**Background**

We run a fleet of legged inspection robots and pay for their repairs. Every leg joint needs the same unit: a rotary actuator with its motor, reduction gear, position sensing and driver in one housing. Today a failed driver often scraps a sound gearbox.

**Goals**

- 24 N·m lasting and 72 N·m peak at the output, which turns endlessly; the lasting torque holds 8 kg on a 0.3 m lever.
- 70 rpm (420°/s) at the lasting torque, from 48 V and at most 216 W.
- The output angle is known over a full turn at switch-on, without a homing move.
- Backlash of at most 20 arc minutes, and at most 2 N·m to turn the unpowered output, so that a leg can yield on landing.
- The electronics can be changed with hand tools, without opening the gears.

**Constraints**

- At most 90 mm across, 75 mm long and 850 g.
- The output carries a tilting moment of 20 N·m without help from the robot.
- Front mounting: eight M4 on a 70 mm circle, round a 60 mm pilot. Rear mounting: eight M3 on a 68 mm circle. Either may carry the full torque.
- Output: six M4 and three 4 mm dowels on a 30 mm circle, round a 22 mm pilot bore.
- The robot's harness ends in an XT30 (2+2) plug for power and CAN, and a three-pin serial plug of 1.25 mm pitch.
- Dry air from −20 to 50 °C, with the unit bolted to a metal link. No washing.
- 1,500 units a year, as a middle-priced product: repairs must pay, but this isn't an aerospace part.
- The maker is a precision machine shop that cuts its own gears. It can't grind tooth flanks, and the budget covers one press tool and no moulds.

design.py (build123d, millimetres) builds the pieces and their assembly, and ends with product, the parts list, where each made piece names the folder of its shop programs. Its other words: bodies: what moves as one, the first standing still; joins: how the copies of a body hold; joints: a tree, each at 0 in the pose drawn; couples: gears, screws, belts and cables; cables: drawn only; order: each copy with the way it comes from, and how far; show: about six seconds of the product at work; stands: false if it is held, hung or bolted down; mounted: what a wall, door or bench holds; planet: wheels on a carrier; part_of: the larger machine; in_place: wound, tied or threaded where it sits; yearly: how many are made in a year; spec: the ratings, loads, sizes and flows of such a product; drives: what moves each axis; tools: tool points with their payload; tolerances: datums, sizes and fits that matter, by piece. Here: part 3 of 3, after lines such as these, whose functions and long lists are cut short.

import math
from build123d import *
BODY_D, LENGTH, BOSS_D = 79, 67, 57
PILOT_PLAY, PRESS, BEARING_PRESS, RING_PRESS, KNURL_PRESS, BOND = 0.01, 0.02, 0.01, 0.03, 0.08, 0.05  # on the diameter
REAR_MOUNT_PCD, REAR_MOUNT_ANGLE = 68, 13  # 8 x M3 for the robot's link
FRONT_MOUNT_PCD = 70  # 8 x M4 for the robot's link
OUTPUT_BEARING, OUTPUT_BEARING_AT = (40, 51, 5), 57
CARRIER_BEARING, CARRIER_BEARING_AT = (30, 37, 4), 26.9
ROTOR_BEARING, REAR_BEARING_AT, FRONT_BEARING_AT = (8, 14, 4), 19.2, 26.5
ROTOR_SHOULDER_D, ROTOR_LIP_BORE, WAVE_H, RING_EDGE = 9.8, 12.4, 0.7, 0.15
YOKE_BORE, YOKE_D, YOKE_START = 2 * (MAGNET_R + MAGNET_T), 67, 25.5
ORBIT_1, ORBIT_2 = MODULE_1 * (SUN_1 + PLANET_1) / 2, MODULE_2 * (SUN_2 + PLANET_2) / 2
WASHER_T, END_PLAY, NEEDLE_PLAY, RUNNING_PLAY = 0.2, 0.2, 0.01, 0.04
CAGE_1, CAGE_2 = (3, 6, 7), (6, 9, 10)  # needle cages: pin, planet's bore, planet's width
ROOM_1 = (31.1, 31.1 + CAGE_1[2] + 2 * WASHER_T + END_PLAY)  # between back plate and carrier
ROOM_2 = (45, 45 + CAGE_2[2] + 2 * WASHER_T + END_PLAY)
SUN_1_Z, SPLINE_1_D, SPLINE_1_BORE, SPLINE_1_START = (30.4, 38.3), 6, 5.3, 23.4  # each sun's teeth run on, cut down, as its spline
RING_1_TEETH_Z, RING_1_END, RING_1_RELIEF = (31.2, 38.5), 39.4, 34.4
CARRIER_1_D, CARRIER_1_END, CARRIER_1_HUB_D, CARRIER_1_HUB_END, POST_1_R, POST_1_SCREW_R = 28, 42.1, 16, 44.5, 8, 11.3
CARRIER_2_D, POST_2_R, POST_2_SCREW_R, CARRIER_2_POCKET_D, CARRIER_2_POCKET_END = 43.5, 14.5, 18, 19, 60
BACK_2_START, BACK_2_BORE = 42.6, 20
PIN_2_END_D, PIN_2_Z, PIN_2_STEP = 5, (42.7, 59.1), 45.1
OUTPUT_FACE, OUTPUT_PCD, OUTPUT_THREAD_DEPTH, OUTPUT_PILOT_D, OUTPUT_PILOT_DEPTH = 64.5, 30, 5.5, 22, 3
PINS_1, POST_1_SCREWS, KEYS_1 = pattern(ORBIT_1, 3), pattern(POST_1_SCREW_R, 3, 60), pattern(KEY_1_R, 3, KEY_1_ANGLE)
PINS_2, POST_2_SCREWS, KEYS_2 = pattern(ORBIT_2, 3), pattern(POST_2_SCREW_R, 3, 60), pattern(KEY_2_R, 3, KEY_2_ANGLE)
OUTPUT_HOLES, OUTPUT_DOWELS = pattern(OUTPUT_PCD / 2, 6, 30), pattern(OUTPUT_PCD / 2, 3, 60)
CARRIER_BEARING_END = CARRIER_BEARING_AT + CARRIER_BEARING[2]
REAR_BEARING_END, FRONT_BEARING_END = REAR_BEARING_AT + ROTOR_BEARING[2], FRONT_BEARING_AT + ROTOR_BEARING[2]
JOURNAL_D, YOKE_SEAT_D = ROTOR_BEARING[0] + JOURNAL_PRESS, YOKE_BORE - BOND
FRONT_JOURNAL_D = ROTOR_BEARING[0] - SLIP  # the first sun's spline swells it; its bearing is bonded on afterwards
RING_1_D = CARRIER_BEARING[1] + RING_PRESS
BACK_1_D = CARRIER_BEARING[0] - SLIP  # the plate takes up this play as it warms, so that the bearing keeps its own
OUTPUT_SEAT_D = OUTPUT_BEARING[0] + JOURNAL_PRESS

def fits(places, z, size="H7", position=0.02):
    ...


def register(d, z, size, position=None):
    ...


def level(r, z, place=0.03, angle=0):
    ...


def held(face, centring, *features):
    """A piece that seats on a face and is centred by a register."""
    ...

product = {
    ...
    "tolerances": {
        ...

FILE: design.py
        "Rotor disc": held(level(ROTOR_SHOULDER_D / 2 - 0.4, FRONT_BEARING_AT), register(FRONT_JOURNAL_D, SUN_1_Z[0] - 1.5, "js6"),
                           register(JOURNAL_D, REAR_BEARING_AT + 2, "js6", 0.02), level(ROTOR_SHOULDER_D / 2 - 0.4, REAR_BEARING_END),
                           register(YOKE_SEAT_D, YOKE_START + 1, "js7", 0.02)),
        "Rotor yoke": {"general": "ISO 2768-fH", "features": [register(YOKE_BORE, YOKE_START + 1, "H7")]},
        "First ring": held(level(RING_1_RELIEF / 2 + 0.5, RING_1_END), register(RING_1_D, RING_1_TEETH_Z[0] + 3, "js6"), level(RING_1_RELIEF / 2 + 0.5, CARRIER_BEARING_END)),
        "First back plate": held(level(BACK_1_D / 2 + 0.4, CARRIER_BEARING_AT), register(BACK_1_D, CARRIER_BEARING_AT + 2, "js6"),
                                 register(ROTOR_BEARING[1], FRONT_BEARING_AT + 2, "H6", 0.015), level(ROTOR_BEARING[1] / 2 - 0.4, FRONT_BEARING_END), *fits(PINS_1, ROOM_1[0] - 1)),
        "First carrier": held(level(POST_1_R + 1, ROOM_1[0], angle=60), register(CARRIER_1_D, ROOM_1[1] + 1, "h7"), *fits(PINS_1, ROOM_1[1] + 1), level(ORBIT_1 + 3, ROOM_1[1])),
        "Output carrier": held(level(CARRIER_2_D / 2 - 0.8, OUTPUT_BEARING_AT), register(OUTPUT_SEAT_D, OUTPUT_BEARING_AT + 2, "js6"), *fits(PINS_2, ROOM_2[1] + 1),
                               register(OUTPUT_PILOT_D, OUTPUT_FACE - 1.5, "H7", 0.02), *fits(OUTPUT_DOWELS, OUTPUT_FACE - 2, position=0.05),
                               level(ORBIT_2 + 4.5, ROOM_2[1]), level(POST_2_R + 1, ROOM_2[0], angle=60)),
        "Second back plate": held(level(BACK_2_BORE / 2 + 1, ROOM_2[0]), register(CARRIER_2_D, ROOM_2[0] - 1, "h8"), *fits(PINS_2, ROOM_2[0] - 1)),
        "Second planet pin": {"general": "ISO 2768-fH", "features": [register(CAGE_2[0], sum(ROOM_2) / 2, "h5"), register(PIN_2_END_D - PRESS, PIN_2_STEP - 1, "js6", 0.01)]},
        **{f"{stage} planet": {"general": "ISO 2768-fH", "features": [register(cage[1] + NEEDLE_PLAY, cage[2] / 2, "JS6")]} for stage, cage in (("First", CAGE_1), ("Second", CAGE_2))},
    },
    "spec": {"size": [BODY_D, LENGTH, BODY_D], "grams": 775, "volts": 48, "watts": 216, "celsius": [-20, 50], "loads": [{"joint": "output", "newton_metres": 72}],
             "mates": [["Rear plate-1", f"PCD {REAR_MOUNT_PCD}"], ["Bearing cap-1", f"PCD {FRONT_MOUNT_PCD}"], ["Output carrier-1", f"PCD {OUTPUT_PCD}"]]},
}
